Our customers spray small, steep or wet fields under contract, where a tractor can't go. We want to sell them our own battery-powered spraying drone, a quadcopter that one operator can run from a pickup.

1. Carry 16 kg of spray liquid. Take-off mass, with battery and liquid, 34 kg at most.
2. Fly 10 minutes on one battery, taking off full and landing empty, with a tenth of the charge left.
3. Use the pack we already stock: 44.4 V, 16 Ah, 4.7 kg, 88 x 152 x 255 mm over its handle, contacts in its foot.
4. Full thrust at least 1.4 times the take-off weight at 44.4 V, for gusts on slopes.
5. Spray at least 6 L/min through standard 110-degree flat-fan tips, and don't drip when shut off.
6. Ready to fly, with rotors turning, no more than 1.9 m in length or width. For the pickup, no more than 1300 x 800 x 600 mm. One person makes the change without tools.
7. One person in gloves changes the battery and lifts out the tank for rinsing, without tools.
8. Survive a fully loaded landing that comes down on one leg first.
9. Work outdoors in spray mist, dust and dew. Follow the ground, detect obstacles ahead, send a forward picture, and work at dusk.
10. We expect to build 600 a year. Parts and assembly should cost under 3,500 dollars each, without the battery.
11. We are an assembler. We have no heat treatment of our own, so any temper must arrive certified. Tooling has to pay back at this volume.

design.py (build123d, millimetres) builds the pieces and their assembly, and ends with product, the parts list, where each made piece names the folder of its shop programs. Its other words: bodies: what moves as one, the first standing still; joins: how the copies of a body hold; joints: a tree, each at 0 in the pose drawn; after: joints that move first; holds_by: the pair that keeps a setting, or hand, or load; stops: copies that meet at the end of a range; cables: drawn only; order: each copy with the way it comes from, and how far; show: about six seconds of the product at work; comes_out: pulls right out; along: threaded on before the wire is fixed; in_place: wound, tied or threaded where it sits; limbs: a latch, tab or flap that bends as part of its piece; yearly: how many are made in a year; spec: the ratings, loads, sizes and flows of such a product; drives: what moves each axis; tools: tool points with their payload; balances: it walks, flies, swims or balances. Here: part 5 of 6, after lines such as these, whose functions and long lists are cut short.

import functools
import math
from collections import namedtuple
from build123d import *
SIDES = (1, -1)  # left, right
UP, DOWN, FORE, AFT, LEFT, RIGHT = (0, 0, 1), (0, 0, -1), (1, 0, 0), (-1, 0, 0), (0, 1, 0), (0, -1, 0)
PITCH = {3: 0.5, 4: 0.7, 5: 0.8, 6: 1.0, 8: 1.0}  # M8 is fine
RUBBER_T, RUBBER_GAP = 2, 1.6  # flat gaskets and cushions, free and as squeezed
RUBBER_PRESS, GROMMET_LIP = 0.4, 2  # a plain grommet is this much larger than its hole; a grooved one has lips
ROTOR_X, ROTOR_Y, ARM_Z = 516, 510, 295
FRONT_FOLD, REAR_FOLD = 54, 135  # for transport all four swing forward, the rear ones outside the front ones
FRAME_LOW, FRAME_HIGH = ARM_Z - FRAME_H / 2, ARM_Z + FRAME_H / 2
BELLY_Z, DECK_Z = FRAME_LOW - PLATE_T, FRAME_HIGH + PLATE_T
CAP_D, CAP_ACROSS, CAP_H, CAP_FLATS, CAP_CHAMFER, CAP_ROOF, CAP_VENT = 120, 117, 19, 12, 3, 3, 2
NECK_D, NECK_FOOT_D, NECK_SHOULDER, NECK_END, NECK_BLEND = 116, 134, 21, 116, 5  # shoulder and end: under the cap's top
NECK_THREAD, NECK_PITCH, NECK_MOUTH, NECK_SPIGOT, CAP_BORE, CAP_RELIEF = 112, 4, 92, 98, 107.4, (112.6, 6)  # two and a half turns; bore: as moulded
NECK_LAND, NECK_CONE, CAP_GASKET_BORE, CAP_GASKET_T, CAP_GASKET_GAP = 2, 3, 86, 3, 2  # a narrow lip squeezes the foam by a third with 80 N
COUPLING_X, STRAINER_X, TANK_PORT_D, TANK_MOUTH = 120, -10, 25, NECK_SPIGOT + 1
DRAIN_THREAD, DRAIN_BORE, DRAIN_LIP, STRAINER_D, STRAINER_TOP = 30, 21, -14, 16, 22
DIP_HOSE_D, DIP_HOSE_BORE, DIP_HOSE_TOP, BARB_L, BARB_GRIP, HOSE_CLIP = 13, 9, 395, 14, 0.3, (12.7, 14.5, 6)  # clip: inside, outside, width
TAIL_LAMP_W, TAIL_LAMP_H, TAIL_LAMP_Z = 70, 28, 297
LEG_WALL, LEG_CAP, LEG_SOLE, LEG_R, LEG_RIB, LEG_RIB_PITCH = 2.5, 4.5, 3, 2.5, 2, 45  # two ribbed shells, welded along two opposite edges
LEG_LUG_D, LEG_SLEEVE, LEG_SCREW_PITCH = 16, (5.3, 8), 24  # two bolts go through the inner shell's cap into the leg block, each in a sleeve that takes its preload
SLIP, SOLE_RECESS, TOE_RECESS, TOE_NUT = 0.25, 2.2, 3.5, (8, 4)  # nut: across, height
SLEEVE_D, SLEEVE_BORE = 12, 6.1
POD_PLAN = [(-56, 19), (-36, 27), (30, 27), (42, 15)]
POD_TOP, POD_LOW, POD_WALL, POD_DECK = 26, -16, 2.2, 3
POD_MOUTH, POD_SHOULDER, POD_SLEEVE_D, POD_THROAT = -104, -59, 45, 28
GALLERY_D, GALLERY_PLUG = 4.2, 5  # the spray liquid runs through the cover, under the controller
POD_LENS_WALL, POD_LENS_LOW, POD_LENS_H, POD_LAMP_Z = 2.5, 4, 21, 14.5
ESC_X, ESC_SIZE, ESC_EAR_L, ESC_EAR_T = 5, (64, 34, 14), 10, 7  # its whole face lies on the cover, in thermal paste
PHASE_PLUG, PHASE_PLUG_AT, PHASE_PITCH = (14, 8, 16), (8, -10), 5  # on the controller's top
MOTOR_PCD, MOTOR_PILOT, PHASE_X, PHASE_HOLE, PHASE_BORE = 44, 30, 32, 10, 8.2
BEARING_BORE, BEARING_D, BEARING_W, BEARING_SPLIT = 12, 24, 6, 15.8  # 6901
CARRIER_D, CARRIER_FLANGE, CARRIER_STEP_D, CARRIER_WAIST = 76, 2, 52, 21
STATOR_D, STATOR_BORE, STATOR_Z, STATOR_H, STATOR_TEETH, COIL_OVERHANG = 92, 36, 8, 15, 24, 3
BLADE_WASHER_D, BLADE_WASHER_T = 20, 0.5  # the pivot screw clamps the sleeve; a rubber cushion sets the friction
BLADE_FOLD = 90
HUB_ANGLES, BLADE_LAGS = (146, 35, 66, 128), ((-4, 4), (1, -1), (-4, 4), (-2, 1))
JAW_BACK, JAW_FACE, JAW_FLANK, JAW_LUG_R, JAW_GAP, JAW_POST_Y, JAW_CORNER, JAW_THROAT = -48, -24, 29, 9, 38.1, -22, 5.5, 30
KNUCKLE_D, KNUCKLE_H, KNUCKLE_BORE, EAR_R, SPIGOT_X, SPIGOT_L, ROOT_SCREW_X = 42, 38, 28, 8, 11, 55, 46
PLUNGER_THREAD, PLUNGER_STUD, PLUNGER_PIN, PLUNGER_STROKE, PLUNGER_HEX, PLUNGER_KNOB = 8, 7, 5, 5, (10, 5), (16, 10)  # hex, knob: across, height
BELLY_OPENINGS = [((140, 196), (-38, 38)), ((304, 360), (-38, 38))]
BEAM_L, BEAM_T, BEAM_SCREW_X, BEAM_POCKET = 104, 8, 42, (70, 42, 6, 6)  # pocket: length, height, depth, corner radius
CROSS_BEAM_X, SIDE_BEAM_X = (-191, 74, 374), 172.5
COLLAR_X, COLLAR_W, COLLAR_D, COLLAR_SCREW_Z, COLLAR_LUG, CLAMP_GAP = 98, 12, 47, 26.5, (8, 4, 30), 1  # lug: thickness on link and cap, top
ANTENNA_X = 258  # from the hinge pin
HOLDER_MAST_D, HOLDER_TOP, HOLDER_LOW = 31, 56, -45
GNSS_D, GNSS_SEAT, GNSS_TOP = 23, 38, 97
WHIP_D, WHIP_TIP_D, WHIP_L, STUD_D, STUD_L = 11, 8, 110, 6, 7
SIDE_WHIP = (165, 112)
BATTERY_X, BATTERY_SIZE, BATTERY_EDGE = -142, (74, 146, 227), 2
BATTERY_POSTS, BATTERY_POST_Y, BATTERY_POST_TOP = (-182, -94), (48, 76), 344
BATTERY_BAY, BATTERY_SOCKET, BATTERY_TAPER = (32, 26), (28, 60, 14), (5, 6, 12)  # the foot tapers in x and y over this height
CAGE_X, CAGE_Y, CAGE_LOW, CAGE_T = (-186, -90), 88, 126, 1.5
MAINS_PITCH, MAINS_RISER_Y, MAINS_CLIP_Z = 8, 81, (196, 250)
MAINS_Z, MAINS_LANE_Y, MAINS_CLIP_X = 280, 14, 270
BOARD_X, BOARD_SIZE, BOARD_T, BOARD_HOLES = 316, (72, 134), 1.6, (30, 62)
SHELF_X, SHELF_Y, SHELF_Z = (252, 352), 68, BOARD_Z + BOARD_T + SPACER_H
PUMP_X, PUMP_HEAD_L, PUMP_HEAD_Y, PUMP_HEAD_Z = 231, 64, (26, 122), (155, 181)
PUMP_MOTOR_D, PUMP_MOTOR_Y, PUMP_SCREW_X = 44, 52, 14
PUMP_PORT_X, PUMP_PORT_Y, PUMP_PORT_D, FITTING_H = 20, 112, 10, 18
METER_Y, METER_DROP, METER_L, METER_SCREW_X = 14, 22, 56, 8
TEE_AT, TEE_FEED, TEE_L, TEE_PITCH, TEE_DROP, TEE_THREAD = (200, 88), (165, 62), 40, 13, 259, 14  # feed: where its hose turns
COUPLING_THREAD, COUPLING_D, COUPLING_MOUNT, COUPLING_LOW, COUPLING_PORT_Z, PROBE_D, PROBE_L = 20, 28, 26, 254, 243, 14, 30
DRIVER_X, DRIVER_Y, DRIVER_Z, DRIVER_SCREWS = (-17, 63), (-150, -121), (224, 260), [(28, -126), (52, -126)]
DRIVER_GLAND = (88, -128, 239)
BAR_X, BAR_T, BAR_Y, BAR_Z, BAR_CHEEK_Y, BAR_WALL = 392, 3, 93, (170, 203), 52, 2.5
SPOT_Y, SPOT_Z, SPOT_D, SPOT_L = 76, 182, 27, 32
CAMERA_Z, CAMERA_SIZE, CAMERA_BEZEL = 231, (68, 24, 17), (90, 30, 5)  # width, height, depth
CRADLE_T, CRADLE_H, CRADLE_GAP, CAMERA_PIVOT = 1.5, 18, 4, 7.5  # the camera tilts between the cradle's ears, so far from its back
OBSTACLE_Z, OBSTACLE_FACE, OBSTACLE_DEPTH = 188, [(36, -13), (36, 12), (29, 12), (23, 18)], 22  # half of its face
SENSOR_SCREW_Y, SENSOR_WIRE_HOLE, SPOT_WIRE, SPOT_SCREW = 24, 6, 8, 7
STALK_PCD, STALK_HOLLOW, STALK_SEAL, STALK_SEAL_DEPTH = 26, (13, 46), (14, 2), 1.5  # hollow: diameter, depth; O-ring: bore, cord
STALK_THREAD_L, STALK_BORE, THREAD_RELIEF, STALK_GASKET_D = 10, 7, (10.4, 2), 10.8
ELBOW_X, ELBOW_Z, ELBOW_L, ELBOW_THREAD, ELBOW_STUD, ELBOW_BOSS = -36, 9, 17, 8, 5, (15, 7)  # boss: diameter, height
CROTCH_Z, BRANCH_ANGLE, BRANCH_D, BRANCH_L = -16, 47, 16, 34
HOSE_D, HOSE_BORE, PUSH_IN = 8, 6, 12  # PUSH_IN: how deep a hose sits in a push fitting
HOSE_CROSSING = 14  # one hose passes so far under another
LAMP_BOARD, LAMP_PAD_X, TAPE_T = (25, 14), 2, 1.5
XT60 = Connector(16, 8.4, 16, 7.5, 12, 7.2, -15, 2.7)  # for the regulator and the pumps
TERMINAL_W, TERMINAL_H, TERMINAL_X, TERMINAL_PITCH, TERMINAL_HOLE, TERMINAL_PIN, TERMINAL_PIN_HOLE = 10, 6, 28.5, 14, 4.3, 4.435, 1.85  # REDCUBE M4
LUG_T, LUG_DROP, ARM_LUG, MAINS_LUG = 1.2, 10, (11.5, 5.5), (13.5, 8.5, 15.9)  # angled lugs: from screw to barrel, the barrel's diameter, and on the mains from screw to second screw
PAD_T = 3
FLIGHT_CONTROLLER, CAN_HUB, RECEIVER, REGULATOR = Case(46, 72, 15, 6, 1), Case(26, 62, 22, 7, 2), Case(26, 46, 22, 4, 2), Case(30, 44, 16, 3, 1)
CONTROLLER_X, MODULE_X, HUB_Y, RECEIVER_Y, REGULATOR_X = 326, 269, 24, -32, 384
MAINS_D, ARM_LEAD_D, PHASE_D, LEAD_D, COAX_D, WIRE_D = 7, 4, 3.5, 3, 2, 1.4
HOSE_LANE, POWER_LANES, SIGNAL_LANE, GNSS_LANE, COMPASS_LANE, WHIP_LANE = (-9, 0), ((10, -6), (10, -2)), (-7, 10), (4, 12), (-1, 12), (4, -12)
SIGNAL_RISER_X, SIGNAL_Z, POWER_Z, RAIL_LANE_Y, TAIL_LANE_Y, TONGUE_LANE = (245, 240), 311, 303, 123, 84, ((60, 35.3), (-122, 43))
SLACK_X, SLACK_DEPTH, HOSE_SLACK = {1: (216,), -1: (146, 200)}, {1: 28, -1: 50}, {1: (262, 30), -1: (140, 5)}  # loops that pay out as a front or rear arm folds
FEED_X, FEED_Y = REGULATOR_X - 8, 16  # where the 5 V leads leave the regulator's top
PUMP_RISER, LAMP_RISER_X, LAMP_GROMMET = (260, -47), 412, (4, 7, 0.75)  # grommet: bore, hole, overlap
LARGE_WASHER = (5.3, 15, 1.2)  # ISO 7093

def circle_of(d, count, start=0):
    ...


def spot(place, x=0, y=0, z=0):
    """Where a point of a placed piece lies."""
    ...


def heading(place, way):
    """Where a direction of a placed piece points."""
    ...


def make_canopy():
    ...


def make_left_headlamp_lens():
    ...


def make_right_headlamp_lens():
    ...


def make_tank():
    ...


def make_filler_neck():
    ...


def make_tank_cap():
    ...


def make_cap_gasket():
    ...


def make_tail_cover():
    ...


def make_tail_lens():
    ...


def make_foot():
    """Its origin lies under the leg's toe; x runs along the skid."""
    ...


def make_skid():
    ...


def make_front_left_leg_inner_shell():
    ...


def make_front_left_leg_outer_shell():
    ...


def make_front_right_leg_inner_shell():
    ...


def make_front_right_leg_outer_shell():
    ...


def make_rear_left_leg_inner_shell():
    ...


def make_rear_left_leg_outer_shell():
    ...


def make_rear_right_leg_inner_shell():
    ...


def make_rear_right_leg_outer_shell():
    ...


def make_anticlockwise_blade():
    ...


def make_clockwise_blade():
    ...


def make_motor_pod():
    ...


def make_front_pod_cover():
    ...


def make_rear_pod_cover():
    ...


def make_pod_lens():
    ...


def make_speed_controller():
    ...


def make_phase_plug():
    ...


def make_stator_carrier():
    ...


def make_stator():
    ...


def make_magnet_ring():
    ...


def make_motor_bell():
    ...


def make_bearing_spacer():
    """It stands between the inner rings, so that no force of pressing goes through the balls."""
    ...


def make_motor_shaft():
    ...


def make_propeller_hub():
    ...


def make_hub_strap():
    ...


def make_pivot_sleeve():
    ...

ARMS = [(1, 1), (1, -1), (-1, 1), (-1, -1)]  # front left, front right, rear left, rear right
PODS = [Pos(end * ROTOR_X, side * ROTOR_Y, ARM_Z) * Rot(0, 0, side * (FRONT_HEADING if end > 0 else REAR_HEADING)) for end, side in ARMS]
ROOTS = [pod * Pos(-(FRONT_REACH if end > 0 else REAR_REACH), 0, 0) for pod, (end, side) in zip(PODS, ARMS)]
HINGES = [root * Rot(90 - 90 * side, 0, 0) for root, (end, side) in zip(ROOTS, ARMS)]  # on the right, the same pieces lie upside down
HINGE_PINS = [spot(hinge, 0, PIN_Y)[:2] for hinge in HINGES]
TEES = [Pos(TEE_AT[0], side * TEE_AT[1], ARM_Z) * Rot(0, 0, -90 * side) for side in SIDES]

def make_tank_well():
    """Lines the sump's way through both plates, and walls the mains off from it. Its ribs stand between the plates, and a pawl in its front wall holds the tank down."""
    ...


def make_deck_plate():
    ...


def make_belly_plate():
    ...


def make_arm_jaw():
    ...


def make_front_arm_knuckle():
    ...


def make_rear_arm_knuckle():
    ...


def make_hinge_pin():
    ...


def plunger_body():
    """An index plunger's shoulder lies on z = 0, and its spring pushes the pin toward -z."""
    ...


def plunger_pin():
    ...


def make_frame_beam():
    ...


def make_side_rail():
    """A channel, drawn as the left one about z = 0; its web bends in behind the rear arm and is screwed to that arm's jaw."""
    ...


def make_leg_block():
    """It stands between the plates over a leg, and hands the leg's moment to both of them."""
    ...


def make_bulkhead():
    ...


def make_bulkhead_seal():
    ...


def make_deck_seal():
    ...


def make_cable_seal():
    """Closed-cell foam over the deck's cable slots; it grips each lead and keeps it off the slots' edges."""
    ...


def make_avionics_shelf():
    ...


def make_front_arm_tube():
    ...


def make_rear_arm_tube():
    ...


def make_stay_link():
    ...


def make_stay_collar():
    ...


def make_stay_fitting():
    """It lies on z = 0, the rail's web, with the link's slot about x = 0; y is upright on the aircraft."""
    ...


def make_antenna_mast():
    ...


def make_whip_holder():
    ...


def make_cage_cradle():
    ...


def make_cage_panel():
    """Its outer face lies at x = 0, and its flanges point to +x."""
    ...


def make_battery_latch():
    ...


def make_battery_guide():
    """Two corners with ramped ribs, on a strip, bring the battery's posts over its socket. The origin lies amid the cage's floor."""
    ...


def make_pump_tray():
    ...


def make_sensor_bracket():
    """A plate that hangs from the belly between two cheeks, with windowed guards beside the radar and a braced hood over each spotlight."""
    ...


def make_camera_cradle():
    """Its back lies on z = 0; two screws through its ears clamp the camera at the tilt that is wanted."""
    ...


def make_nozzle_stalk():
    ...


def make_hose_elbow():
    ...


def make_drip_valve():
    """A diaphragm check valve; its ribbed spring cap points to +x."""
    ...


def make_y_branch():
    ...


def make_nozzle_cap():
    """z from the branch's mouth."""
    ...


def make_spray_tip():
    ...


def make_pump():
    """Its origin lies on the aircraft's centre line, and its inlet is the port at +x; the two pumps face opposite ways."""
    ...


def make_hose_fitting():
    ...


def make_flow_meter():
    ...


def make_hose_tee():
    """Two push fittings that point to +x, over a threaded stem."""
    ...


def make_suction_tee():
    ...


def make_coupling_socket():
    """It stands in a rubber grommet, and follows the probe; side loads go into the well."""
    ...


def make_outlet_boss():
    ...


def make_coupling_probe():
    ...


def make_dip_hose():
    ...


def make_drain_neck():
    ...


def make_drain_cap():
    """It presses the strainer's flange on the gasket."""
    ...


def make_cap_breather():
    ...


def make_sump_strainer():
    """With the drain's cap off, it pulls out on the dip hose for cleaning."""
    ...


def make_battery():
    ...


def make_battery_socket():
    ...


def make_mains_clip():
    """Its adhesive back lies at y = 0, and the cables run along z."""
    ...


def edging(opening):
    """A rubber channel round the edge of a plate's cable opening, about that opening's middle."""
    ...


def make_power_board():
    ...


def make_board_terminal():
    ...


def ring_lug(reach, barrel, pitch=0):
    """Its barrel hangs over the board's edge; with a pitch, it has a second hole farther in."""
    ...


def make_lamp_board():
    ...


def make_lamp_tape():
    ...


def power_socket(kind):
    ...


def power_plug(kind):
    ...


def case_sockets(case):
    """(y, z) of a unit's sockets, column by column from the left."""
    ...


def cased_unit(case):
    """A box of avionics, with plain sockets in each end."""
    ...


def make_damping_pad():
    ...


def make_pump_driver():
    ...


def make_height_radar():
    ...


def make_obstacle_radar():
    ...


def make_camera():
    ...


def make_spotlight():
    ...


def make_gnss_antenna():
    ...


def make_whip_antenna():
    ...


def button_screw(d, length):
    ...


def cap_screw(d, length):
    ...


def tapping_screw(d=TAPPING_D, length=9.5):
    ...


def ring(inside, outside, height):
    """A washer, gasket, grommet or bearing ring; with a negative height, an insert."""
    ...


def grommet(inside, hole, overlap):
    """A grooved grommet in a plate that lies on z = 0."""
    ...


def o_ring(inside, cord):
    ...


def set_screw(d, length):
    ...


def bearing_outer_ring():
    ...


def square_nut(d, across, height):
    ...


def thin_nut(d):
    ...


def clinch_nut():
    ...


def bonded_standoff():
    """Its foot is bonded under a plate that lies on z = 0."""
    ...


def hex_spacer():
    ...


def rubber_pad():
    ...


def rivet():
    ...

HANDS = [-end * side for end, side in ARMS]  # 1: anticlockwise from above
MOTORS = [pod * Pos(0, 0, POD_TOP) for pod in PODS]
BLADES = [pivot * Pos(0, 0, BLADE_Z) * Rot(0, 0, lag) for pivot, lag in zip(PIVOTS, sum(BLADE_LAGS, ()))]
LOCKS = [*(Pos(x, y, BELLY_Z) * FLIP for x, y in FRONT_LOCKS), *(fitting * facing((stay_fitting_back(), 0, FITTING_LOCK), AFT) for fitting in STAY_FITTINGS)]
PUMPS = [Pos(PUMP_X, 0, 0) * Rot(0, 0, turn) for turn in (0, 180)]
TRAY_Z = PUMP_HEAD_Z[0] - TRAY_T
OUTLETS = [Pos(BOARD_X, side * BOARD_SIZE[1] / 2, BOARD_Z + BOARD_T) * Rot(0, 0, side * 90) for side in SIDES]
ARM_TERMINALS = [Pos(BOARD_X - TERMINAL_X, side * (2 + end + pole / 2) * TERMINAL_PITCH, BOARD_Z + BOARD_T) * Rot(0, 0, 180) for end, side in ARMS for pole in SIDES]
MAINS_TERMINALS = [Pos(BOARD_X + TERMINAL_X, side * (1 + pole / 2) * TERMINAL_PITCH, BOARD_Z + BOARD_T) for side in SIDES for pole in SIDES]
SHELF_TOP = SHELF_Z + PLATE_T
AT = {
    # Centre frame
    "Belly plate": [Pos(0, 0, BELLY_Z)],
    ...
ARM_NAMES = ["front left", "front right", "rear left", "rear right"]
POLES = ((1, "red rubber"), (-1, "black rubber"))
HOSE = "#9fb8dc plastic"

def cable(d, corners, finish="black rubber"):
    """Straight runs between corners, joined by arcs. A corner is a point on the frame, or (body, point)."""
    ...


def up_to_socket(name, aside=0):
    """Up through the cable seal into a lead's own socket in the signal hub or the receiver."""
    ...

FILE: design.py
def to_controller(case, centre, number, port):
    """From a socket in a module's front to one of the flight controller's."""
    (y0, z0), (y1, z1) = case_sockets(case)[number], case_sockets(FLIGHT_CONTROLLER)[port]
    start, end = MODULE_X + case.length / 2, CONTROLLER_X - FLIGHT_CONTROLLER.length / 2
    return [*((x, centre + y0, SHELF_TOP + z0) for x in (start, start + 4)), *((x, y1, SHELF_TOP + PAD_T + z1) for x in (end - 4, end))]


def from_regulator(y, z):
    return [(FEED_X, y, DECK_Z + REGULATOR.height), (FEED_X, y, z)]


def controller_feed(port, aside=0):
    """From the regulator into a socket in the flight controller's front."""
    y, z, _ = Vector(case_sockets(FLIGHT_CONTROLLER)[port]) + (aside, SHELF_TOP + PAD_T)
    return [*from_regulator(y, z), (CONTROLLER_X + FLIGHT_CONTROLLER.length / 2, y, z)]


def module_feed(case, centre, number, pole):
    """From the regulator, round the flight controller, into a socket in a module's front."""
    y, z, _ = Vector(case_sockets(case)[number]) + (centre + pole * COAX_D, SHELF_TOP)
    start = math.copysign(FEED_Y, centre) + pole * COAX_D
    return [*from_regulator(start, z), (SHELF_X[1], y, z), (MODULE_X + case.length / 2, y, z)]


def up_to_lug(terminal, lug, z):
    barrel = spot(terminal, lug[0], 0, TERMINAL_H - LUG_DROP)
    return [(*barrel[:2], z), barrel]


def plug_lead(number, pole, out=0):
    return spot(OUTLETS[number], XT60.grip + out, pole * XT60.pitch / 2, XT60.height / 2)


def pod_harness(k):
    """The motor's leads go round the room to their plug, which leaves slack to lower the cover; the lamp hangs on the controller."""
    def in_pod(*corners):
        return [(f"{ARM_NAMES[k]} arm", spot(PODS[k], *corner)) for corner in corners]

    top, front, nose = POD_LOW + ESC_SIZE[2], ESC_X + ESC_SIZE[0] / 2, POD_PLAN[-1][0]
    plug_x, plug_y, turn_x, lane_y = ESC_X + PHASE_PLUG_AT[0] - PHASE_PLUG[0], PHASE_PLUG_AT[1], -22, 14.5
    runs = []
    for n, ((x, y), colour) in enumerate(zip(circle_of(4.4, 3), ("blue", "yellow", "green"))):
        z = top + PHASE_PLUG[2] / 2 + (n - 1) * PHASE_PITCH
        runs.append(cable(PHASE_D, in_pod((PHASE_X + x, y, POD_TOP + STATOR_Z - COIL_OVERHANG), (PHASE_X + x, y, z), (ESC_X, lane_y, z), (turn_x, lane_y, z), (turn_x, plug_y, z), (plug_x, plug_y, z)), f"{colour} rubber"))
    for pole, finish in POLES:
        y = pole * LAMP_PAD_X
        runs.append(cable(WIRE_D, in_pod((front - 2, plug_y + y, top), (front - 2, plug_y + y, top + 4), (front, y, POD_LAMP_Z), (nose, y, POD_LAMP_Z)), finish))
    return runs

def arm_harness(k):
    """Leads and hose run unbroken through the hinge. Each lies in a loop in the centre box, which gives the 70 that a folded rear arm draws out."""
    (end, side), name, hand = ARMS[k], ARM_NAMES[k], ARM_NAMES[k].split()[1]
    esc_back = ESC_X - ESC_SIZE[0] / 2

    def in_pod(x, y, z):
        return f"{name} arm", spot(PODS[k], x, side * y, z)

    def in_tube(x, y, z):
        return f"{name} arm" if x > JAW_FACE else "frame", spot(ROOTS[k], x, side * y, z)

    def through_hinge(lane):
        return [in_tube(JAW_FACE + 2, *lane), in_tube(JAW_FACE - 2, *lane)]

    def into_box(lane, riser):
        (x, y, z), spread = riser[0], lane[0] / 2
        turn = y - side * SLACK_DEPTH[end]
        loop = [*(leg + spread for leg in SLACK_X[end]), x][:2]
        return [*through_hinge(lane), in_tube(JAW_BACK - 5, *lane), in_tube(JAW_BACK - 38, lane[0], z - ARM_Z), *((leg, turn, z) for leg in loop), *riser]

    beside_elbow = (-POWER_LANES[0][0], POWER_LANES[0][1])
    port, (leg, turn) = spot(TEES[k % 2], TEE_L / 2 - PUSH_IN, end * side * TEE_PITCH / 2), HOSE_SLACK[end]
    runs = [
        *pod_harness(k),
        cable(LEAD_D, [in_pod(esc_back, *beside_elbow), in_pod(POD_SHOULDER, *beside_elbow), in_pod(POD_MOUTH, *SIGNAL_LANE), *into_box(SIGNAL_LANE, up_to_socket(name))], "grey rubber"),
        cable(HOSE_D, [in_pod(ELBOW_X - ELBOW_L + PUSH_IN, 0, 0), in_pod(POD_MOUTH, 0, 0), in_pod(2 * POD_MOUTH, *HOSE_LANE), *through_hinge(HOSE_LANE), in_tube(JAW_BACK - 18 + 6 * end, *HOSE_LANE),
                       *((x, side * turn, ARM_Z + 1) for x in (leg, port[0])), port], HOSE),
    ]
    for (pole, finish), lane, terminal in zip(POLES, POWER_LANES, ARM_TERMINALS[2 * k:]):
        runs.append(cable(ARM_LEAD_D, [in_pod(esc_back, *lane), *into_box(lane, up_to_lug(terminal, ARM_LUG, POWER_Z - pole * ARM_LEAD_D / 2))], finish))
    if end < 0:
        for lead, y, z, lane in (("GNSS", 1, GNSS_SEAT - STUD_L, GNSS_LANE), ("compass", -1, GNSS_SEAT - STUD_L, COMPASS_LANE), ("arm whip", 0, HOLDER_LOW + STUD_L, WHIP_LANE)):
            runs.append(cable(COAX_D, [in_tube(ANTENNA_X, y, z), in_tube(ANTENNA_X, y, lane[1]), in_tube(COLLAR_X, *lane), *into_box(lane, up_to_socket(f"{hand} {lead}"))]))
    return runs


def along_rail(side, z):
    """From the battery bay, through the duct between a side rail and the tank's well, into the centre box."""
    return [(BATTERY_POSTS[1], side * RAIL_LANE_Y, z), *(spot(ROOTS[2 + (side < 0)], x, side * y, z - ARM_Z) for x, y in TONGUE_LANE)]


def mains():
    """One pair on each side, from the battery's socket to the power board."""
    low, clipped, runs = CAGE_LOW + 9, FRAME_LOW + CAGE_Y - CAGE_T - MAINS_RISER_Y, []
    for n, terminal in enumerate(MAINS_TERMINALS):
        side, (pole, finish) = SIDES[n // 2], POLES[n % 2]
        x, y, z = BATTERY_X + pole * MAINS_PITCH / 2, side * (MAINS_LANE_Y + pole * MAINS_PITCH / 2), MAINS_Z + n % 2 * MAINS_PITCH
        runs.append(cable(MAINS_D, [(x, side * BATTERY_SOCKET[1] / 2, low), (x, side * MAINS_RISER_Y, low), (x, side * MAINS_RISER_Y, z), *along_rail(side, z), (PUMP_X - 30, y, z),
                                    (MAINS_CLIP_X - 15, y, clipped), (MAINS_CLIP_X + 15, y, clipped), *up_to_lug(terminal, MAINS_LUG, clipped)], finish))
    return runs


def from_nose(y):
    """From under the nose, up through the belly and aft."""
    x = BELLY_OPENINGS[1][0][1] - 10
    return [(x, y, CAMERA_Z), (x, y, SIGNAL_Z)]


def from_belly(y):
    x = BELLY_OPENINGS[0][0][1] - 10
    return [(x, y, BELLY_Z - 14), (x, y, SIGNAL_Z)]


def frame_harness():
    stub = Vector(DRIVER_GLAND)
    meter_z, meter_x, port_z, hose_z = BELLY_Z - METER_DROP, METER_L / 2 - PUSH_IN, PUMP_HEAD_Z[1] + FITTING_H - PUSH_IN, BELLY_Z - 11
    regulator_z, regulator_front = DECK_Z + REGULATOR.height / 2, REGULATOR_X + REGULATOR.length / 2

    def from_driver(y, z):
        return [tuple(stub + step) for step in ((0, y, z), (14 - y, y, z), (20 - y, 50, z - 14))]

    runs = [
        *mains(),
        *(cable(LEAD_D, to_controller(*link), "grey rubber") for link in ((CAN_HUB, HUB_Y, 6, 0), (CAN_HUB, HUB_Y, 8, 1), (RECEIVER, RECEIVER_Y, 2, 5))),
        cable(LEAD_D, controller_feed(3), "grey rubber"),  # the pack's voltage
        cable(LEAD_D, [(PUMP_X, 0, TRAY_Z + BAR_T), (PUMP_X, 0, DRIVER_Z[0]), (from_belly(0)[0][0], 0, DRIVER_Z[0]), from_belly(0)[1], *up_to_socket("height radar")]),
        cable(COAX_D, [*from_driver(0, 0), *from_belly(-30), *up_to_socket("pump driver")], "grey rubber"),
        cable(LEAD_D, [(BAR_X + CRADLE_T + CRADLE_GAP, -2, CAMERA_Z), (CROSS_BEAM_X[2], -2, CAMERA_Z), *from_nose(-28), *up_to_socket("camera")]),
        cable(LEAD_D, [(BAR_X, 0, OBSTACLE_Z), (CROSS_BEAM_X[2], 0, OBSTACLE_Z), *from_nose(28), *up_to_socket("obstacle radar")]),
    ]
    for k, ((side, finish), hand) in enumerate(zip(POLES, ("left", "right"))):
        tail, behind, lane_z = AT["Lamp board"][6], CROSS_BEAM_X[0] - BEAM_T / 2 - 2.2, MAINS_Z + LEAD_D + side * LEAD_D / 2
        feed, drive = (Vector(plug_lead(number, side, 16 + 3 * side)) for number in range(2))
        inlet, outlet = (spot(PUMPS[k], end * PUMP_PORT_X, PUMP_PORT_Y)[:2] for end in SIDES)
        runs += [
            # power board to regulator and to pump driver
            cable(LEAD_D, [plug_lead(0, side), tuple(feed), (REGULATOR_X + 3 * side, feed.Y, feed.Z), (REGULATOR_X + 3 * side, REGULATOR.width / 2, feed.Z)], finish),
            cable(LEAD_D, [plug_lead(1, side), tuple(drive), *((PUMP_RISER[0] - side * LEAD_D, y, z) for y, z in ((drive.Y, drive.Z), (PUMP_RISER[1], drive.Z), (PUMP_RISER[1], lane_z))),
                           *((SIDE_BEAM_X - side, -31 + 2 * side, z) for z in (lane_z, BELLY_Z - 14)), *from_driver(2 * side, 2.5)[::-1]], finish),
            # 5 V to the flight controller, the signal hub and the receiver, each from its own output
            cable(LEAD_D, controller_feed(2, 2 * side), finish),
            *(cable(COAX_D, module_feed(*link, side), finish) for link in ((CAN_HUB, HUB_Y, 0), (RECEIVER, RECEIVER_Y, 6))),
            # pump, flow meter, whip and spotlight of this side
            cable(LEAD_D, [*from_driver(2 * side, -2.5), (COUPLING_X + 20, side * PUMP_MOTOR_Y, DRIVER_Z[0] - 4), (PUMP_X - PUMP_MOTOR_D / 2, side * PUMP_MOTOR_Y, DRIVER_Z[0] - 4)]),
            cable(COAX_D, [(PUMP_X - 14, side * 5, BELLY_Z - 14), *from_belly(side * 5), *up_to_socket(f"{hand} meter")], "grey rubber"),
            cable(COAX_D, [*((SIDE_WHIP[0], side * SIDE_WHIP[1], z) for z in (BELLY_Z + STUD_L, SIGNAL_Z)), (PUMP_X - 40, side * PUMP_MOTOR_Y, SIGNAL_Z), *up_to_socket(f"{hand} whip")]),
            *(cable(WIRE_D, [*((x, side * SPOT_Y + pole, SPOT_Z + SPOT_WIRE) for x in (BAR_X - BAR_T, CROSS_BEAM_X[2] - 4)), *from_nose(side * 33 + pole),
                             *up_to_socket(f"{hand} spotlight", pole * WIRE_D / 2)], core) for pole, core in POLES),
            # suction, delivery and on to the tee; the left pump's inlet is its front port, so its delivery hose passes under its suction hose
            cable(HOSE_D, [(COUPLING_X, side * (TEE_L / 2 - PUSH_IN), COUPLING_PORT_Z), (COUPLING_X, side * 76, COUPLING_PORT_Z),
                           *((*inlet, z) for z in (hose_z, port_z))], HOSE),
            cable(HOSE_D, [*((*outlet, z) for z in (port_z, hose_z - HOSE_CROSSING * (side > 0))), (PUMP_X + 58, side * 56, meter_z),
                           *((PUMP_X + x, side * METER_Y, meter_z) for x in (58, meter_x))], HOSE),
            cable(HOSE_D, [*((x, side * METER_Y, meter_z) for x in (PUMP_X - meter_x, TEE_FEED[0])), (TEE_FEED[0], side * TEE_FEED[1], TEE_DROP - 28),
                           *(spot(TEES[k], z=TEE_DROP - ARM_Z + z) for z in (-28, PUSH_IN))], HOSE),
            # tail lamp
            cable(WIRE_D, [spot(tail, side * LAMP_PAD_X, 0, BOARD_T), (behind, side * LAMP_PAD_X, TAIL_LAMP_Z), (behind, -TAIL_LANE_Y, TAIL_LAMP_Z + side), (BATTERY_X, -TAIL_LANE_Y, TAIL_LAMP_Z + side),
                           *along_rail(-1, TAIL_LAMP_Z + side), *up_to_socket("tail lamp", side * WIRE_D / 2)], finish),
        ]
        for lamp, way in zip(AT["Lamp board"][4:6], SIDES):  # headlamps
            x, y, z = LAMP_RISER_X + side * WIRE_D / 2, way * WIRE_D / 2, regulator_z + side * WIRE_D / 2
            runs.append(cable(WIRE_D, [spot(lamp, side * LAMP_PAD_X), spot(Pos(-12, 0, 0) * lamp, side * LAMP_PAD_X), (x, y, ARM_Z), (x, y, z), (regulator_front, y, z)], finish))
    return runs


# ---------------------------------------------------------------- assembly


def placed(piece, places):
    return [place * piece for place in places]


if __name__ == "__main__":
    assembly = Compound(children=[
        *placed(make_belly_plate(), AT["Belly plate"]),  # Belly plate
        *placed(make_deck_plate(), AT["Deck plate"]),  # Deck plate
        *placed(make_arm_jaw(), AT["Arm jaw"]),  # Arm jaw
        *placed(make_front_arm_knuckle(), AT["Front arm knuckle"]),  # Front arm knuckle
        *placed(make_rear_arm_knuckle(), AT["Rear arm knuckle"]),  # Rear arm knuckle
        *placed(make_hinge_pin(), AT["Hinge pin"]),  # Hinge pin
        *placed(make_frame_beam(), AT["Frame beam"]),  # Frame beam
        *placed(make_side_rail(), AT["Side rail"]),  # Side rail
        *placed(make_stay_fitting(), AT["Stay fitting"]),  # Stay fitting
        *placed(make_leg_block(), AT["Leg block"]),  # Leg block
        make_tank_well(),  # Tank well
        *placed(make_front_left_leg_inner_shell(), AT["Front left leg inner shell"]),  # Front left leg inner shell
        *placed(make_front_left_leg_outer_shell(), AT["Front left leg outer shell"]),  # Front left leg outer shell
        *placed(make_front_right_leg_inner_shell(), AT["Front right leg inner shell"]),  # Front right leg inner shell
        *placed(make_front_right_leg_outer_shell(), AT["Front right leg outer shell"]),  # Front right leg outer shell
        *placed(make_rear_left_leg_inner_shell(), AT["Rear left leg inner shell"]),  # Rear left leg inner shell
        *placed(make_rear_left_leg_outer_shell(), AT["Rear left leg outer shell"]),  # Rear left leg outer shell
        *placed(make_rear_right_leg_inner_shell(), AT["Rear right leg inner shell"]),  # Rear right leg inner shell
        *placed(make_rear_right_leg_outer_shell(), AT["Rear right leg outer shell"]),  # Rear right leg outer shell
        *placed(make_foot(), AT["Foot"]),  # Foot
        *placed(make_skid(), AT["Skid"]),  # Skid
        make_cage_cradle(),  # Cage cradle
        *placed(make_cage_panel(), AT["Cage panel"]),  # Cage panel
        make_battery_latch(),  # Battery latch
        *placed(make_battery_guide(), AT["Battery guide"]),  # Battery guide
        *placed(make_stay_collar(), AT["Stay collar"]),  # Stay collar
        *placed(make_stay_link(), AT["Stay link"]),  # Stay link
        *placed(make_antenna_mast(), AT["Antenna mast"]),  # Antenna mast
        *placed(make_whip_holder(), AT["Whip holder"]),  # Whip holder
        *placed(make_motor_pod(), AT["Motor pod"]),  # Motor pod
        *placed(make_front_pod_cover(), AT["Front pod cover"]),  # Front pod cover
        *placed(make_rear_pod_cover(), AT["Rear pod cover"]),  # Rear pod cover
        *placed(make_pod_lens(), AT["Pod lens"]),  # Pod lens
        *placed(make_lamp_board(), AT["Lamp board"]),  # Lamp board
        *placed(make_stator_carrier(), AT["Stator carrier"]),  # Stator carrier
        *placed(make_motor_shaft(), AT["Motor shaft"]),  # Motor shaft
        *placed(make_bearing_spacer(), AT["Bearing spacer"]),  # Bearing spacer
        *placed(make_motor_bell(), AT["Motor bell"]),  # Motor bell
        *placed(make_propeller_hub(), AT["Propeller hub"]),  # Propeller hub
        *placed(make_hub_strap(), AT["Hub strap"]),  # Hub strap
        *placed(make_pivot_sleeve(), AT["Pivot sleeve"]),  # Pivot sleeve
        *placed(make_anticlockwise_blade(), AT["Anticlockwise blade"]),  # Anticlockwise blade
        *placed(make_clockwise_blade(), AT["Clockwise blade"]),  # Clockwise blade
        *placed(make_nozzle_stalk(), AT["Nozzle stalk"]),  # Nozzle stalk
        make_tank(),  # Tank
        *placed(make_filler_neck(), AT["Filler neck"]),  # Filler neck
        *placed(make_tank_cap(), AT["Tank cap"]),  # Tank cap
        *placed(make_cap_gasket(), AT["Cap gasket"]),  # Cap gasket
        *placed(make_pump_tray(), AT["Pump tray"]),  # Pump tray
        make_bulkhead(),  # Bulkhead
        *placed(make_cable_seal(), AT["Cable seal"]),  # Cable seal
        *placed(make_power_board(), AT["Power board"]),  # Power board
        *placed(make_avionics_shelf(), AT["Avionics shelf"]),  # Avionics shelf
        *placed(make_damping_pad(), AT["Damping pad"]),  # Damping pad
        make_sensor_bracket(),  # Sensor bracket
        *placed(make_camera_cradle(), AT["Camera cradle"]),  # Camera cradle
        make_canopy(),  # Canopy
        *placed(make_left_headlamp_lens(), AT["Left headlamp lens"]),  # Left headlamp lens
        *placed(make_right_headlamp_lens(), AT["Right headlamp lens"]),  # Right headlamp lens
        make_tail_cover(),  # Tail cover
        *placed(make_tail_lens(), AT["Tail lens"]),  # Tail lens
        *placed(make_front_arm_tube(), AT["Front arm tube"]),  # Front arm tube
        *placed(make_rear_arm_tube(), AT["Rear arm tube"]),  # Rear arm tube
        *placed(plunger_body(), AT["Index plunger body"]),  # Index plunger body
        *placed(plunger_pin(), AT["Index plunger pin"]),  # Index plunger pin
        *placed(ring(PHASE_BORE, PHASE_HOLE + RUBBER_PRESS, POD_DECK + CARRIER_FLANGE + 2), AT["Phase grommet"]),  # Phase grommet
        *placed(grommet(*LAMP_GROMMET), AT["Deck grommet"]),  # Deck grommet
        *placed(grommet(COUPLING_THREAD, COUPLING_MOUNT, GROMMET_LIP), AT["Coupling grommet"]),  # Coupling grommet
        make_deck_seal(),  # Deck seal
        make_bulkhead_seal(),  # Bulkhead seal
        *placed(edging(BELLY_OPENINGS[0]), AT["Belly grommet"]),  # Belly grommet
        *placed(make_mains_clip(), AT["Mains clip"]),  # Mains clip
        *placed(make_stator(), AT["Motor stator"]),  # Motor stator
        *placed(make_magnet_ring(), AT["Motor rotor ring"]),  # Motor rotor ring
        *placed(make_speed_controller(), AT["Speed controller"]),  # Speed controller
        *placed(make_phase_plug(), AT["Phase plug"]),  # Phase plug
        make_battery(),  # Battery
        *placed(make_battery_socket(), AT["Battery socket"]),  # Battery socket
        *placed(make_lamp_tape(), AT["Lamp tape"]),  # Lamp tape
        *placed(make_board_terminal(), AT["Board terminal"]),  # Board terminal
        *placed(ring_lug(*MAINS_LUG), AT["Mains lug"]),  # Mains lug
        *placed(ring_lug(*ARM_LUG), AT["Arm lug"]),  # Arm lug
        *placed(power_socket(XT60), AT["Power socket"]),  # Power socket
        *placed(power_plug(XT60), AT["Power plug"]),  # Power plug
        *placed(cased_unit(FLIGHT_CONTROLLER), AT["Flight controller"]),  # Flight controller
        *placed(cased_unit(CAN_HUB), AT["Signal hub"]),  # Signal hub
        *placed(cased_unit(RECEIVER), AT["Radio receiver"]),  # Radio receiver
        *placed(cased_unit(REGULATOR), AT["Regulator"]),  # Regulator
        *placed(make_gnss_antenna(), AT["GNSS antenna"]),  # GNSS antenna
        *placed(make_whip_antenna(), AT["Whip antenna"]),  # Whip antenna
        *placed(make_camera(), AT["Camera"]),  # Camera
        *placed(make_obstacle_radar(), AT["Obstacle radar"]),  # Obstacle radar
        *placed(make_height_radar(), AT["Height radar"]),  # Height radar
        *placed(make_spotlight(), AT["Spotlight"]),  # Spotlight
        *placed(make_pump(), AT["Pump"]),  # Pump
        make_pump_driver(),  # Pump driver
        *placed(make_hose_fitting(), AT["Hose fitting"]),  # Hose fitting
        *placed(make_flow_meter(), AT["Flow meter"]),  # Flow meter
        *placed(make_hose_tee(), AT["Hose tee"]),  # Hose tee
        *placed(make_suction_tee(), AT["Suction tee"]),  # Suction tee
        *placed(make_hose_elbow(), AT["Hose elbow"]),  # Hose elbow
        *placed(make_drip_valve(), AT["Drip valve"]),  # Drip valve
        *placed(make_y_branch(), AT["Y branch"]),  # Y branch
        *placed(make_nozzle_cap(), AT["Nozzle cap"]),  # Nozzle cap
        *placed(make_spray_tip(), AT["Spray tip"]),  # Spray tip
        *placed(ring(HOSE_BORE, BRANCH_D - 1, RUBBER_T), AT["Tip gasket"]),  # Tip gasket
        *placed(ring(STALK_BORE, STALK_GASKET_D, RUBBER_T), AT["Stalk gasket"]),  # Stalk gasket
        *placed(o_ring(*STALK_SEAL), AT["Stalk seal"]),  # Stalk seal
        *placed(make_cap_breather(), AT["Cap breather"]),  # Cap breather
        *placed(make_coupling_socket(), AT["Coupling socket"]),  # Coupling socket
        *placed(make_coupling_probe(), AT["Coupling probe"]),  # Coupling probe
        *placed(make_sump_strainer(), AT["Sump strainer"]),  # Sump strainer
        *placed(make_outlet_boss(), AT["Outlet boss"]),  # Outlet boss
        make_dip_hose(),  # Dip hose
        *placed(ring(*HOSE_CLIP), AT["Hose clip"]),  # Hose clip
        *placed(make_drain_neck(), AT["Drain neck"]),  # Drain neck
        *placed(ring(DRAIN_BORE, DRAIN_THREAD - 3, RUBBER_T), AT["Drain gasket"]),  # Drain gasket
        *placed(make_drain_cap(), AT["Drain cap"]),  # Drain cap
        *placed(bearing_outer_ring(), AT["Bearing outer ring"]),  # Bearing outer ring
        *placed(ring(BEARING_BORE, BEARING_SPLIT, BEARING_W), AT["Bearing inner ring"]),  # Bearing inner ring
        *placed(ring(*LARGE_WASHER), AT["Shaft washer"]),  # Shaft washer
        *placed(ring(SLEEVE_D + 0.2, BLADE_WASHER_D, BLADE_WASHER_T), AT["Blade washer"]),  # Blade washer
        *placed(ring(SLEEVE_D + 0.2, BLADE_WASHER_D, RUBBER_T), AT["Blade cushion"]),  # Blade cushion
        *placed(hex_spacer(), AT["Shelf spacer"]),  # Shelf spacer
        *placed(bonded_standoff(), AT["Board standoff"]),  # Board standoff
        *placed(rubber_pad(), AT["Tank pad"]),  # Tank pad
        *placed(rubber_pad(), AT["Battery pad"]),  # Battery pad
        *placed(thin_nut(6), AT["Whip nut"]),  # Whip nut
        *placed(thin_nut(TEE_THREAD), AT["Tee nut"]),  # Tee nut
        *placed(thin_nut(20), AT["Coupling nut"]),  # Coupling nut
        *placed(clinch_nut(), AT["Rail nut"]),  # Rail nut
        *placed(clinch_nut(), AT["Cage nut"]),  # Cage nut
        *placed(clinch_nut(), AT["Deck nut"]),  # Deck nut

        *placed(ring(*LEG_SLEEVE, LEG_CAP), AT["Leg sleeve"]),  # Leg sleeve
        *placed(ring(*LARGE_WASHER), AT["Leg washer"]),  # Leg washer
        *placed(ring(6, 7, -8), AT["Mast insert"]),  # Mast insert
        *placed(ring(6, 7, -8), AT["Whip insert"]),  # Whip insert
        *placed(ring(3, 4, -6), AT["Holder insert"]),  # Holder insert
        *placed(ring(3, 4, -6), AT["Canopy insert"]),  # Canopy insert
        *placed(rivet(), AT["Cage rivet"]),  # Cage rivet
        *placed(button_screw(4, 10), AT["Belly screw, thread lock"]),  # Belly screw, thread lock
        *placed(button_screw(4, 10), AT["Deck screw, thread lock"]),  # Deck screw, thread lock
        *placed(button_screw(4, 10), AT["Tongue screw, thread lock"]),  # Tongue screw, thread lock
        *placed(button_screw(4, 10), AT["Fitting screw, thread lock"]),  # Fitting screw, thread lock
        *placed(button_screw(4, 10), AT["Motor screw, thread lock"]),  # Motor screw, thread lock
        *placed(button_screw(4, 8), AT["Pump screw"]),  # Pump screw
        *placed(button_screw(4, 12), AT["Bracket screw, thread lock"]),  # Bracket screw, thread lock
        *placed(button_screw(4, 10), AT["Hinge screw, thread lock"]),  # Hinge screw, thread lock
        *placed(cap_screw(5, 20), AT["Leg screw"]),  # Leg screw
        *placed(button_screw(4, 6), AT["Root screw, thread lock"]),  # Root screw, thread lock
        *placed(button_screw(4, 8), AT["Pod pin screw, thread lock"]),  # Pod pin screw, thread lock
        *placed(button_screw(4, 8), AT["Terminal screw"]),  # Terminal screw
        *placed(set_screw(GALLERY_PLUG, GALLERY_PLUG), AT["Gallery plug, thread sealant"]),  # Gallery plug, thread sealant
        *placed(button_screw(5, 10), AT["Shaft screw, thread lock"]),  # Shaft screw, thread lock
        *placed(button_screw(6, 25), AT["Pivot screw, thread lock"]),  # Pivot screw, thread lock
        *placed(cap_screw(3, 12), AT["Hub screw, thread lock"]),  # Hub screw, thread lock
        *placed(cap_screw(3, 12), AT["Holder screw"]),  # Holder screw
        *placed(cap_screw(3, 16), AT["Pod clamp screw"]),  # Pod clamp screw
        *placed(cap_screw(3, 16), AT["Stalk screw"]),  # Stalk screw
        *placed(button_screw(3, 6), AT["Rail screw, thread lock"]),  # Rail screw, thread lock
        *placed(button_screw(3, 6), AT["Cage screw, thread lock"]),  # Cage screw, thread lock
        *placed(button_screw(3, 6), AT["Bulkhead screw, thread lock"]),  # Bulkhead screw, thread lock
        *placed(button_screw(3, 8), AT["Sensor screw"]),  # Sensor screw
        *placed(cap_screw(3, 8), AT["Camera screw"]),  # Camera screw
        *placed(clinch_nut(), AT["Cradle nut"]),  # Cradle nut
        *placed(button_screw(3, 8), AT["Battery socket screw"]),  # Battery socket screw
        *placed(button_screw(3, 8), AT["Pod cover screw, thread lock"]),  # Pod cover screw, thread lock
        *placed(button_screw(3, 8), AT["Controller screw, thread lock"]),  # Controller screw, thread lock
        *placed(button_screw(3, 8), AT["Lens screw"]),  # Lens screw
        *placed(button_screw(3, 8), AT["Radar screw"]),  # Radar screw
        *placed(button_screw(3, 8), AT["Tray screw"]),  # Tray screw
        *placed(button_screw(3, 8), AT["Meter screw"]),  # Meter screw
        *placed(button_screw(3, 8), AT["Driver screw, thread lock"]),  # Driver screw, thread lock
        *placed(button_screw(3, 8), AT["Shelf screw"]),  # Shelf screw
        *placed(button_screw(3, 8), AT["Canopy screw"]),  # Canopy screw
        *placed(button_screw(3, 8), AT["Tail screw"]),  # Tail screw
        *placed(button_screw(3, 8), AT["Latch screw"]),  # Latch screw
        *placed(button_screw(5, 10), AT["Toe screw"]),  # Toe screw
        *placed(square_nut(5, *TOE_NUT), AT["Toe nut"]),  # Toe nut
        *placed(button_screw(3, 10), AT["Skid screw"]),  # Skid screw
        *placed(cap_screw(3, 12), AT["Collar screw"]),  # Collar screw
        *placed(tapping_screw(), AT["Guide screw"]),  # Guide screw
    ])


# ---------------------------------------------------------------- product

ALU_6061, ALU_5052, ALU_7075, CAST_ALU = "aluminium 6061-T6", "aluminium 5052-H32", "aluminium 7075-T6", "aluminium A356"
NYLON, GLASS_NYLON, ACETAL, BLACK_COAT = "PA6", "PA6-GF30", "acetal (POM)", "#242426 paint"
PLUNGER = "stainless index plunger M8x1 with return spring, pin 5, stroke 5"
BLACK, GREY, WHITE, RED, RED_COAT, RED_METAL, BLACK_METAL = "#1c1c1e plastic", "#3a3a3c plastic", "#f2f2f2 plastic", "#f5251f plastic", "#f5251f paint", "#f5251f anodised", "#242426 anodised"
LEGS = ["Front left leg", "Front right leg", "Rear left leg", "Rear right leg"]
TUBES = ["Front arm tube-1", "Front arm tube-2", "Rear arm tube-1", "Rear arm tube-2"]
POD_COVERS = ["Front pod cover-1", "Front pod cover-2", "Rear pod cover-1", "Rear pod cover-2"]
BLADE_COPIES = [f"{'Anticlockwise' if hand > 0 else 'Clockwise'} blade-{2 * (k // 2) + n}" for k, hand in enumerate(HANDS) for n in (1, 2)]
KNUCKLES = [tube.replace("tube", "knuckle") for tube in TUBES]
FOLDS = [FRONT_FOLD if end > 0 else REAR_FOLD for end, side in ARMS]
ON_ARM = ["Root screw, thread lock", "Phase grommet", "Motor pod", "Pod clamp screw", "Pod pin screw, thread lock", "Pod cover screw, thread lock", "Gallery plug, thread sealant", "Speed controller", "Phase plug",
          "Controller screw, thread lock", "Stalk seal", "Stalk screw", "Pod lens", "Lens screw", "Stator carrier", "Motor screw, thread lock",
          "Motor stator", "Bearing outer ring", "Nozzle stalk", "Stalk gasket", "Hose elbow", "Drip valve", "Y branch", "Tip gasket", "Spray tip", "Nozzle cap"]
ON_REAR_ARM = ["Stay collar", "Stay link", "Collar screw", "Antenna mast", "Whip holder", "Mast insert", "Whip insert", "Holder insert", "Holder screw", "GNSS antenna"]
ON_ROTOR = ["Motor shaft", "Bearing spacer", "Motor bell", "Motor rotor ring", "Bearing inner ring", "Shaft washer", "Shaft screw, thread lock", "Propeller hub", "Hub screw, thread lock", "Hub strap", "Pivot sleeve",
            "Blade washer", "Blade cushion", "Pivot screw, thread lock"]


def made(name, material, finish, **more):
    return {name: {"folder": name.lower().replace(" ", "_"), "material": material, "finish": finish, **more}}


def unit(description, grams, finish, material="plastic", **more):
    return {"bought": description, "grams": grams, "finish": finish, "material": material, **more}


def thread(male, d, pitch, start, end):
    return {"male": male, "d": d, "pitch": pitch, "from": start, "to": end}


def tapped(holes):
    return [thread(False, hole.d, PITCH.get(hole.d, 1), hole.at, tuple(Vector(hole.at) + Vector(hole.way) * hole.depth)) for hole in holes]


def copies(name, k=0, of=1):
    """A piece's copies, or the k-th of so many equal shares of them."""
    count = len(AT.get(name, [Pos()])) // of
    return [f"{name}-{k * count + n + 1}" for n in range(count)]


def joined(these, those, how):
    """Joins each of these to its share of those."""
    return [[copy, those[n * len(those) // len(these)], how] for n, copy in enumerate(these)]


def put(names, way=UP, travel=40):
    """Steps that bring copies in from a direction of their own coordinates."""
    steps = {}
    for copy in [names] if isinstance(names, str) else names:
        name, _, number = copy.rpartition("-")
        place = AT[name][int(number) - 1] if name in AT else Pos()
        steps.setdefault(tuple(round(v, 6) for v in heading(place, way)), []).append(copy)
    return [{"put": group, "from": direction, "travel": travel} for direction, group in steps.items()]


def aside(name, first, steps, way=UP, travel=80, path=None):
    """Builds a group on the bench, and puts it in."""
    return [{"group": name, "steps": [{"put": [first]}, *steps]}, {"put": [f"@{name}"], **({"path": path} if path else {"from": way, "travel": travel})}]


def arm_steps(k):
    name, n, out = ARM_NAMES[k], k + 1, heading(ROOTS[k], FORE)

    def fit(*pieces, way=UP, travel=40):
        return [step for piece in pieces for step in put(copies(piece, k, 4), way, travel)]

    def fit_rear(*pieces, way=UP):
        return [step for piece in pieces for step in put(copies(piece, k - 2, 2), way)]

    bearings = [{"put": list(rings), "from": way, "travel": 20} for *rings, way in zip(copies("Bearing outer ring", k, 4), copies("Bearing inner ring", k, 4), (DOWN, UP))]
    rotor = aside(f"{name} bell", f"Motor bell-{n}", [*fit("Motor rotor ring", "Motor shaft", way=DOWN), *fit("Propeller hub", "Hub screw, thread lock")])
    motor = aside(f"{name} motor", f"Stator carrier-{n}", [bearings[0], *fit("Bearing spacer"), bearings[1], *fit("Motor stator"), *rotor, *fit("Shaft washer", "Shaft screw, thread lock")])
    cover = aside(f"{name} pod cover", POD_COVERS[k], [
        *fit("Gallery plug, thread sealant", "Hose elbow"), *aside(f"{name} stalk", f"Nozzle stalk-{n}", fit("Stalk seal"), DOWN), *fit("Stalk screw", travel=80),
        *fit("Speed controller", "Controller screw, thread lock"), *fit("Phase plug", way=AFT, travel=10)], DOWN)
    pod = aside(f"{name} pod", f"Motor pod-{n}", [
        *fit("Phase grommet"), *motor, *fit("Motor screw, thread lock", travel=60), *put(f"Lamp board-{n}"), *fit("Pod lens", way=FORE), *fit("Lens screw"),
        *cover, *fit("Pod cover screw, thread lock", "Stalk gasket"), *fit("Drip valve", "Y branch", way=DOWN), *fit("Tip gasket", "Spray tip", "Nozzle cap")], out)
    steps = [*put(KNUCKLES[k], AFT, SPIGOT_L + 5), *fit("Root screw, thread lock"), *pod, *fit("Pod pin screw, thread lock", "Pod clamp screw")]
    if k > 1:
        steps += [*fit_rear("Stay link", "Stay collar", way=LEFT), *fit_rear("Collar screw"),
                  *aside(f"{name} whip holder", f"Whip holder-{k - 1}", fit_rear("Holder insert", "Whip insert"), DOWN),
                  *aside(f"{name} mast", f"Antenna mast-{k - 1}", fit_rear("Mast insert")), *fit_rear("Holder screw", "GNSS antenna"), *put(f"Whip antenna-{k - 1}")]
    group, step = aside(f"{name} arm", TUBES[k], steps, out)
    if k > 1:  # it goes into the jaw a little folded, and the link swings into its fitting
        step.update({"turn": {"at": (*HINGE_PINS[k], ARM_Z), "axis": heading(HINGES[k], DOWN), "angle": 15}, "from": heading(HINGES[k] * Rot(0, 0, -15), FORE)})
    return [group, step, *fit("Hinge pin", "Hinge screw, thread lock", travel=55), *put([f"Index plunger body-{n}", f"Index plunger pin-{n}"], travel=15)]


def propeller_steps(k):
    washers = copies("Blade washer", k, 4)
    stack = (copies("Pivot sleeve", k, 4), washers[0::2], BLADE_COPIES[2 * k:2 * k + 2], washers[1::2], *(copies(name, k, 4) for name in ("Blade cushion", "Hub strap", "Pivot screw, thread lock")))
    return [step for layer in stack for step in put(layer)]


def all_of(*pieces, way=UP, travel=40):
    return [step for piece in pieces for step in put(copies(piece), way, travel)]


def arm_bodies(k):
    name = ARM_NAMES[k]
    rear = [f"Whip antenna-{k - 1}", *(copy for piece in ON_REAR_ARM for copy in copies(piece, k - 2, 2))] if k > 1 else []
    return {
        f"{name} arm": [TUBES[k], KNUCKLES[k], POD_COVERS[k], f"Lamp board-{k + 1}", *(copy for piece in ON_ARM for copy in copies(piece, k, 4)), *rear],
        f"{name} lock": copies("Index plunger pin", k, 4),
        f"{name} rotor": [copy for piece in ON_ROTOR for copy in copies(piece, k, 4)],
        **{f"{name} blade {n + 1}": [BLADE_COPIES[2 * k + n]] for n in range(2)},
    }


def arm_joints(k):
    name = ARM_NAMES[k]
    first = stowed(k - 2) | {f"{ARM_NAMES[k - 2]} arm fold": FRONT_FOLD} if k > 1 else {}
    return [
        {"name": f"{name} lock", "type": "slide", "on": "frame", "moves": f"{name} lock", "at": spot(LOCKS[k]), "axis": heading(LOCKS[k], UP), "range": [0, PLUNGER_STROKE],
         "holds_by": [f"Index plunger body-{k + 1}", f"Index plunger pin-{k + 1}"]},
        {"name": f"{name} arm fold", "type": "hinge", "on": "frame", "moves": f"{name} arm", "at": (*HINGE_PINS[k], ARM_Z), "axis": heading(HINGES[k], DOWN), "range": [0, FOLDS[k]],
         "after": first | stowed(k), "holds_by": [f"Index plunger pin-{k + 1}", f"Stay link-{k - 1}" if k > 1 else KNUCKLES[k]]},
        {"name": f"{name} rotor", "type": "hinge", "on": f"{name} arm", "moves": f"{name} rotor", "at": spot(MOTORS[k]), "axis": UP},
        *({"name": f"{name} fold {n + 1}", "type": "hinge", "on": f"{name} rotor", "moves": f"{name} blade {n + 1}", "at": spot(BLADES[2 * k + n]), "axis": UP,
           "range": [-BLADE_FOLD - lag, BLADE_FOLD - lag], "holds_by": [f"Blade washer-{4 * k + 2 * n + 2}", BLADE_COPIES[2 * k + n]]} for n, lag in enumerate(BLADE_LAGS[k])),
    ]


def stowed(k):
    """The lock pulled, and both blades laid so that they point aft once the arm is folded."""
    name, side = ARM_NAMES[k], ARMS[k][1]
    lie = (180 + side * FOLDS[k] - HUB_ANGLES[k]) % 360
    way = 1 if lie < 180 else -1
    return {f"{name} lock": PLUNGER_STROKE, f"{name} rotor": lie % 180 - 90, **{f"{name} fold {n + 1}": way * SIDES[n] * (BLADE_FOLD - 2) - lag for n, lag in enumerate(BLADE_LAGS[k])}}


STOWED = {joint: value for k in range(4) for joint, value in stowed(k).items()}
FOLDED = {f"{name} arm fold": fold for name, fold in zip(ARM_NAMES, FOLDS)}

product = {
    "name": "Agricultural spraying quadcopter drone",
    "yearly": 600,
    # Screws named "thread lock" go in with compound. The other machine screws are bought with a nylon locking patch
    # The pod lenses are smoked and the tail lens is green, and both let light through
    "pieces": {
        # Carbon laminate with a glass ply on each face, which keeps it off the aluminium
        **made("Belly plate", "carbon fibre", BLACK),
        **made("Deck plate", "carbon fibre", BLACK),
        # The grade of jaws and front knuckles is A356-T6, solution treated and aged before any cut; as cast it must not fly
        # The rear knuckles carry more, and are milled from certified 6061-T6
        **made("Arm jaw", CAST_ALU, BLACK_COAT),
        **made("Front arm knuckle", CAST_ALU, BLACK_COAT),
        **made("Rear arm knuckle", ALU_6061, BLACK_METAL),
        **made("Hinge pin", "stainless steel 303", "stainless steel"),
        **made("Frame beam", ALU_6061, BLACK_METAL),
        **made("Side rail", ALU_5052, BLACK_METAL),
        **made("Stay fitting", ALU_6061, "#c8cacc anodised"),
        **made("Leg block", ALU_6061, BLACK_METAL),
        **made("Tank well", NYLON, BLACK),
        **made("Front left leg inner shell", GLASS_NYLON, GREY),
        **made("Front left leg outer shell", GLASS_NYLON, GREY),
        **made("Front right leg inner shell", GLASS_NYLON, GREY),
        **made("Front right leg outer shell", GLASS_NYLON, GREY),
        **made("Rear left leg inner shell", GLASS_NYLON, GREY),
        **made("Rear left leg outer shell", GLASS_NYLON, GREY),
        **made("Rear right leg inner shell", GLASS_NYLON, GREY),
        **made("Rear right leg outer shell", GLASS_NYLON, GREY),
        **made("Foot", GLASS_NYLON, GREY),
        **made("Skid", "aluminium 6063-T6", "#3a3a3c anodised"),
        **made("Cage cradle", ALU_5052, BLACK_METAL),
        **made("Cage panel", ALU_5052, BLACK_METAL),
        **made("Battery latch", ACETAL, BLACK),
        **made("Battery guide", NYLON, BLACK),
        **made("Stay collar", CAST_ALU, BLACK_COAT),
        **made("Stay link", CAST_ALU, BLACK_COAT),
        **made("Antenna mast", GLASS_NYLON, BLACK),
        **made("Whip holder", GLASS_NYLON, BLACK),
        **made("Motor pod", CAST_ALU, RED_COAT),
        **made("Front pod cover", ALU_6061, RED_METAL),
        **made("Rear pod cover", ALU_6061, RED_METAL),
        **made("Pod lens", "PC", "#5a524c plastic"),
        **made("Lamp board", "FR4", "green plastic"),
        **made("Stator carrier", ALU_6061, BLACK_METAL),
        **made("Motor shaft", "stainless steel 303", "stainless steel"),
        **made("Bearing spacer", "stainless steel 303", "stainless steel"),
        **made("Motor bell", ALU_6061, RED_METAL),
        **made("Propeller hub", ALU_7075, BLACK_METAL),
        **made("Hub strap", ALU_7075, BLACK_METAL),
        **made("Pivot sleeve", "stainless steel 303", "stainless steel"),
        **made("Anticlockwise blade", GLASS_NYLON, GREY),
        **made("Clockwise blade", GLASS_NYLON, GREY),
        **made("Nozzle stalk", ALU_6061, BLACK_METAL),
        **made("Tank", "HDPE", WHITE),
        **made("Filler neck", "HDPE", WHITE, threads=[thread(True, NECK_THREAD, NECK_PITCH, (0, 0, -CAP_ROOF - CAP_GASKET_GAP - NECK_CONE), (0, 0, -NECK_SHOULDER))]),
        **made("Tank cap", "HDPE", WHITE, threads=[thread(False, NECK_THREAD, NECK_PITCH, (0, 0, -CAP_H), (0, 0, -CAP_ROOF - CAP_RELIEF[1]))]),
        **made("Cap gasket", "foam", "dark grey foam"),  # closed-cell EPDM
        **made("Pump tray", ALU_5052, BLACK_METAL),
        **made("Bulkhead", ALU_5052, BLACK_METAL),
        **made("Cable seal", "foam", "dark grey foam"),
        **made("Power board", "FR4", "green plastic"),
        **made("Avionics shelf", ALU_6061, BLACK_METAL),
        **made("Damping pad", "foam", "dark grey foam"),
        **made("Sensor bracket", GLASS_NYLON, BLACK),
        **made("Camera cradle", ALU_5052, BLACK_METAL),
        **made("Canopy", "ASA", RED),
        **made("Left headlamp lens", "acrylic", "clear"),
        **made("Right headlamp lens", "acrylic", "clear"),
        **made("Tail cover", "ASA", RED),
        **made("Tail lens", "acrylic", "#58a85c plastic"),
        "Front arm tube": unit("carbon fibre tube 40 x 37 x 371, drilled", 102, BLACK, "carbon fibre"),
        "Rear arm tube": unit("carbon fibre tube 40 x 37 x 638, drilled", 176, BLACK, "carbon fibre"),
        "Index plunger body": unit(PLUNGER, 5, "stainless steel", "stainless steel 303", threads=[thread(True, PLUNGER_THREAD, PITCH[PLUNGER_THREAD], (0, 0, 0), (0, 0, -PLUNGER_STUD))]),
        "Index plunger pin": unit(PLUNGER, 12, "stainless steel", "stainless steel 303"),
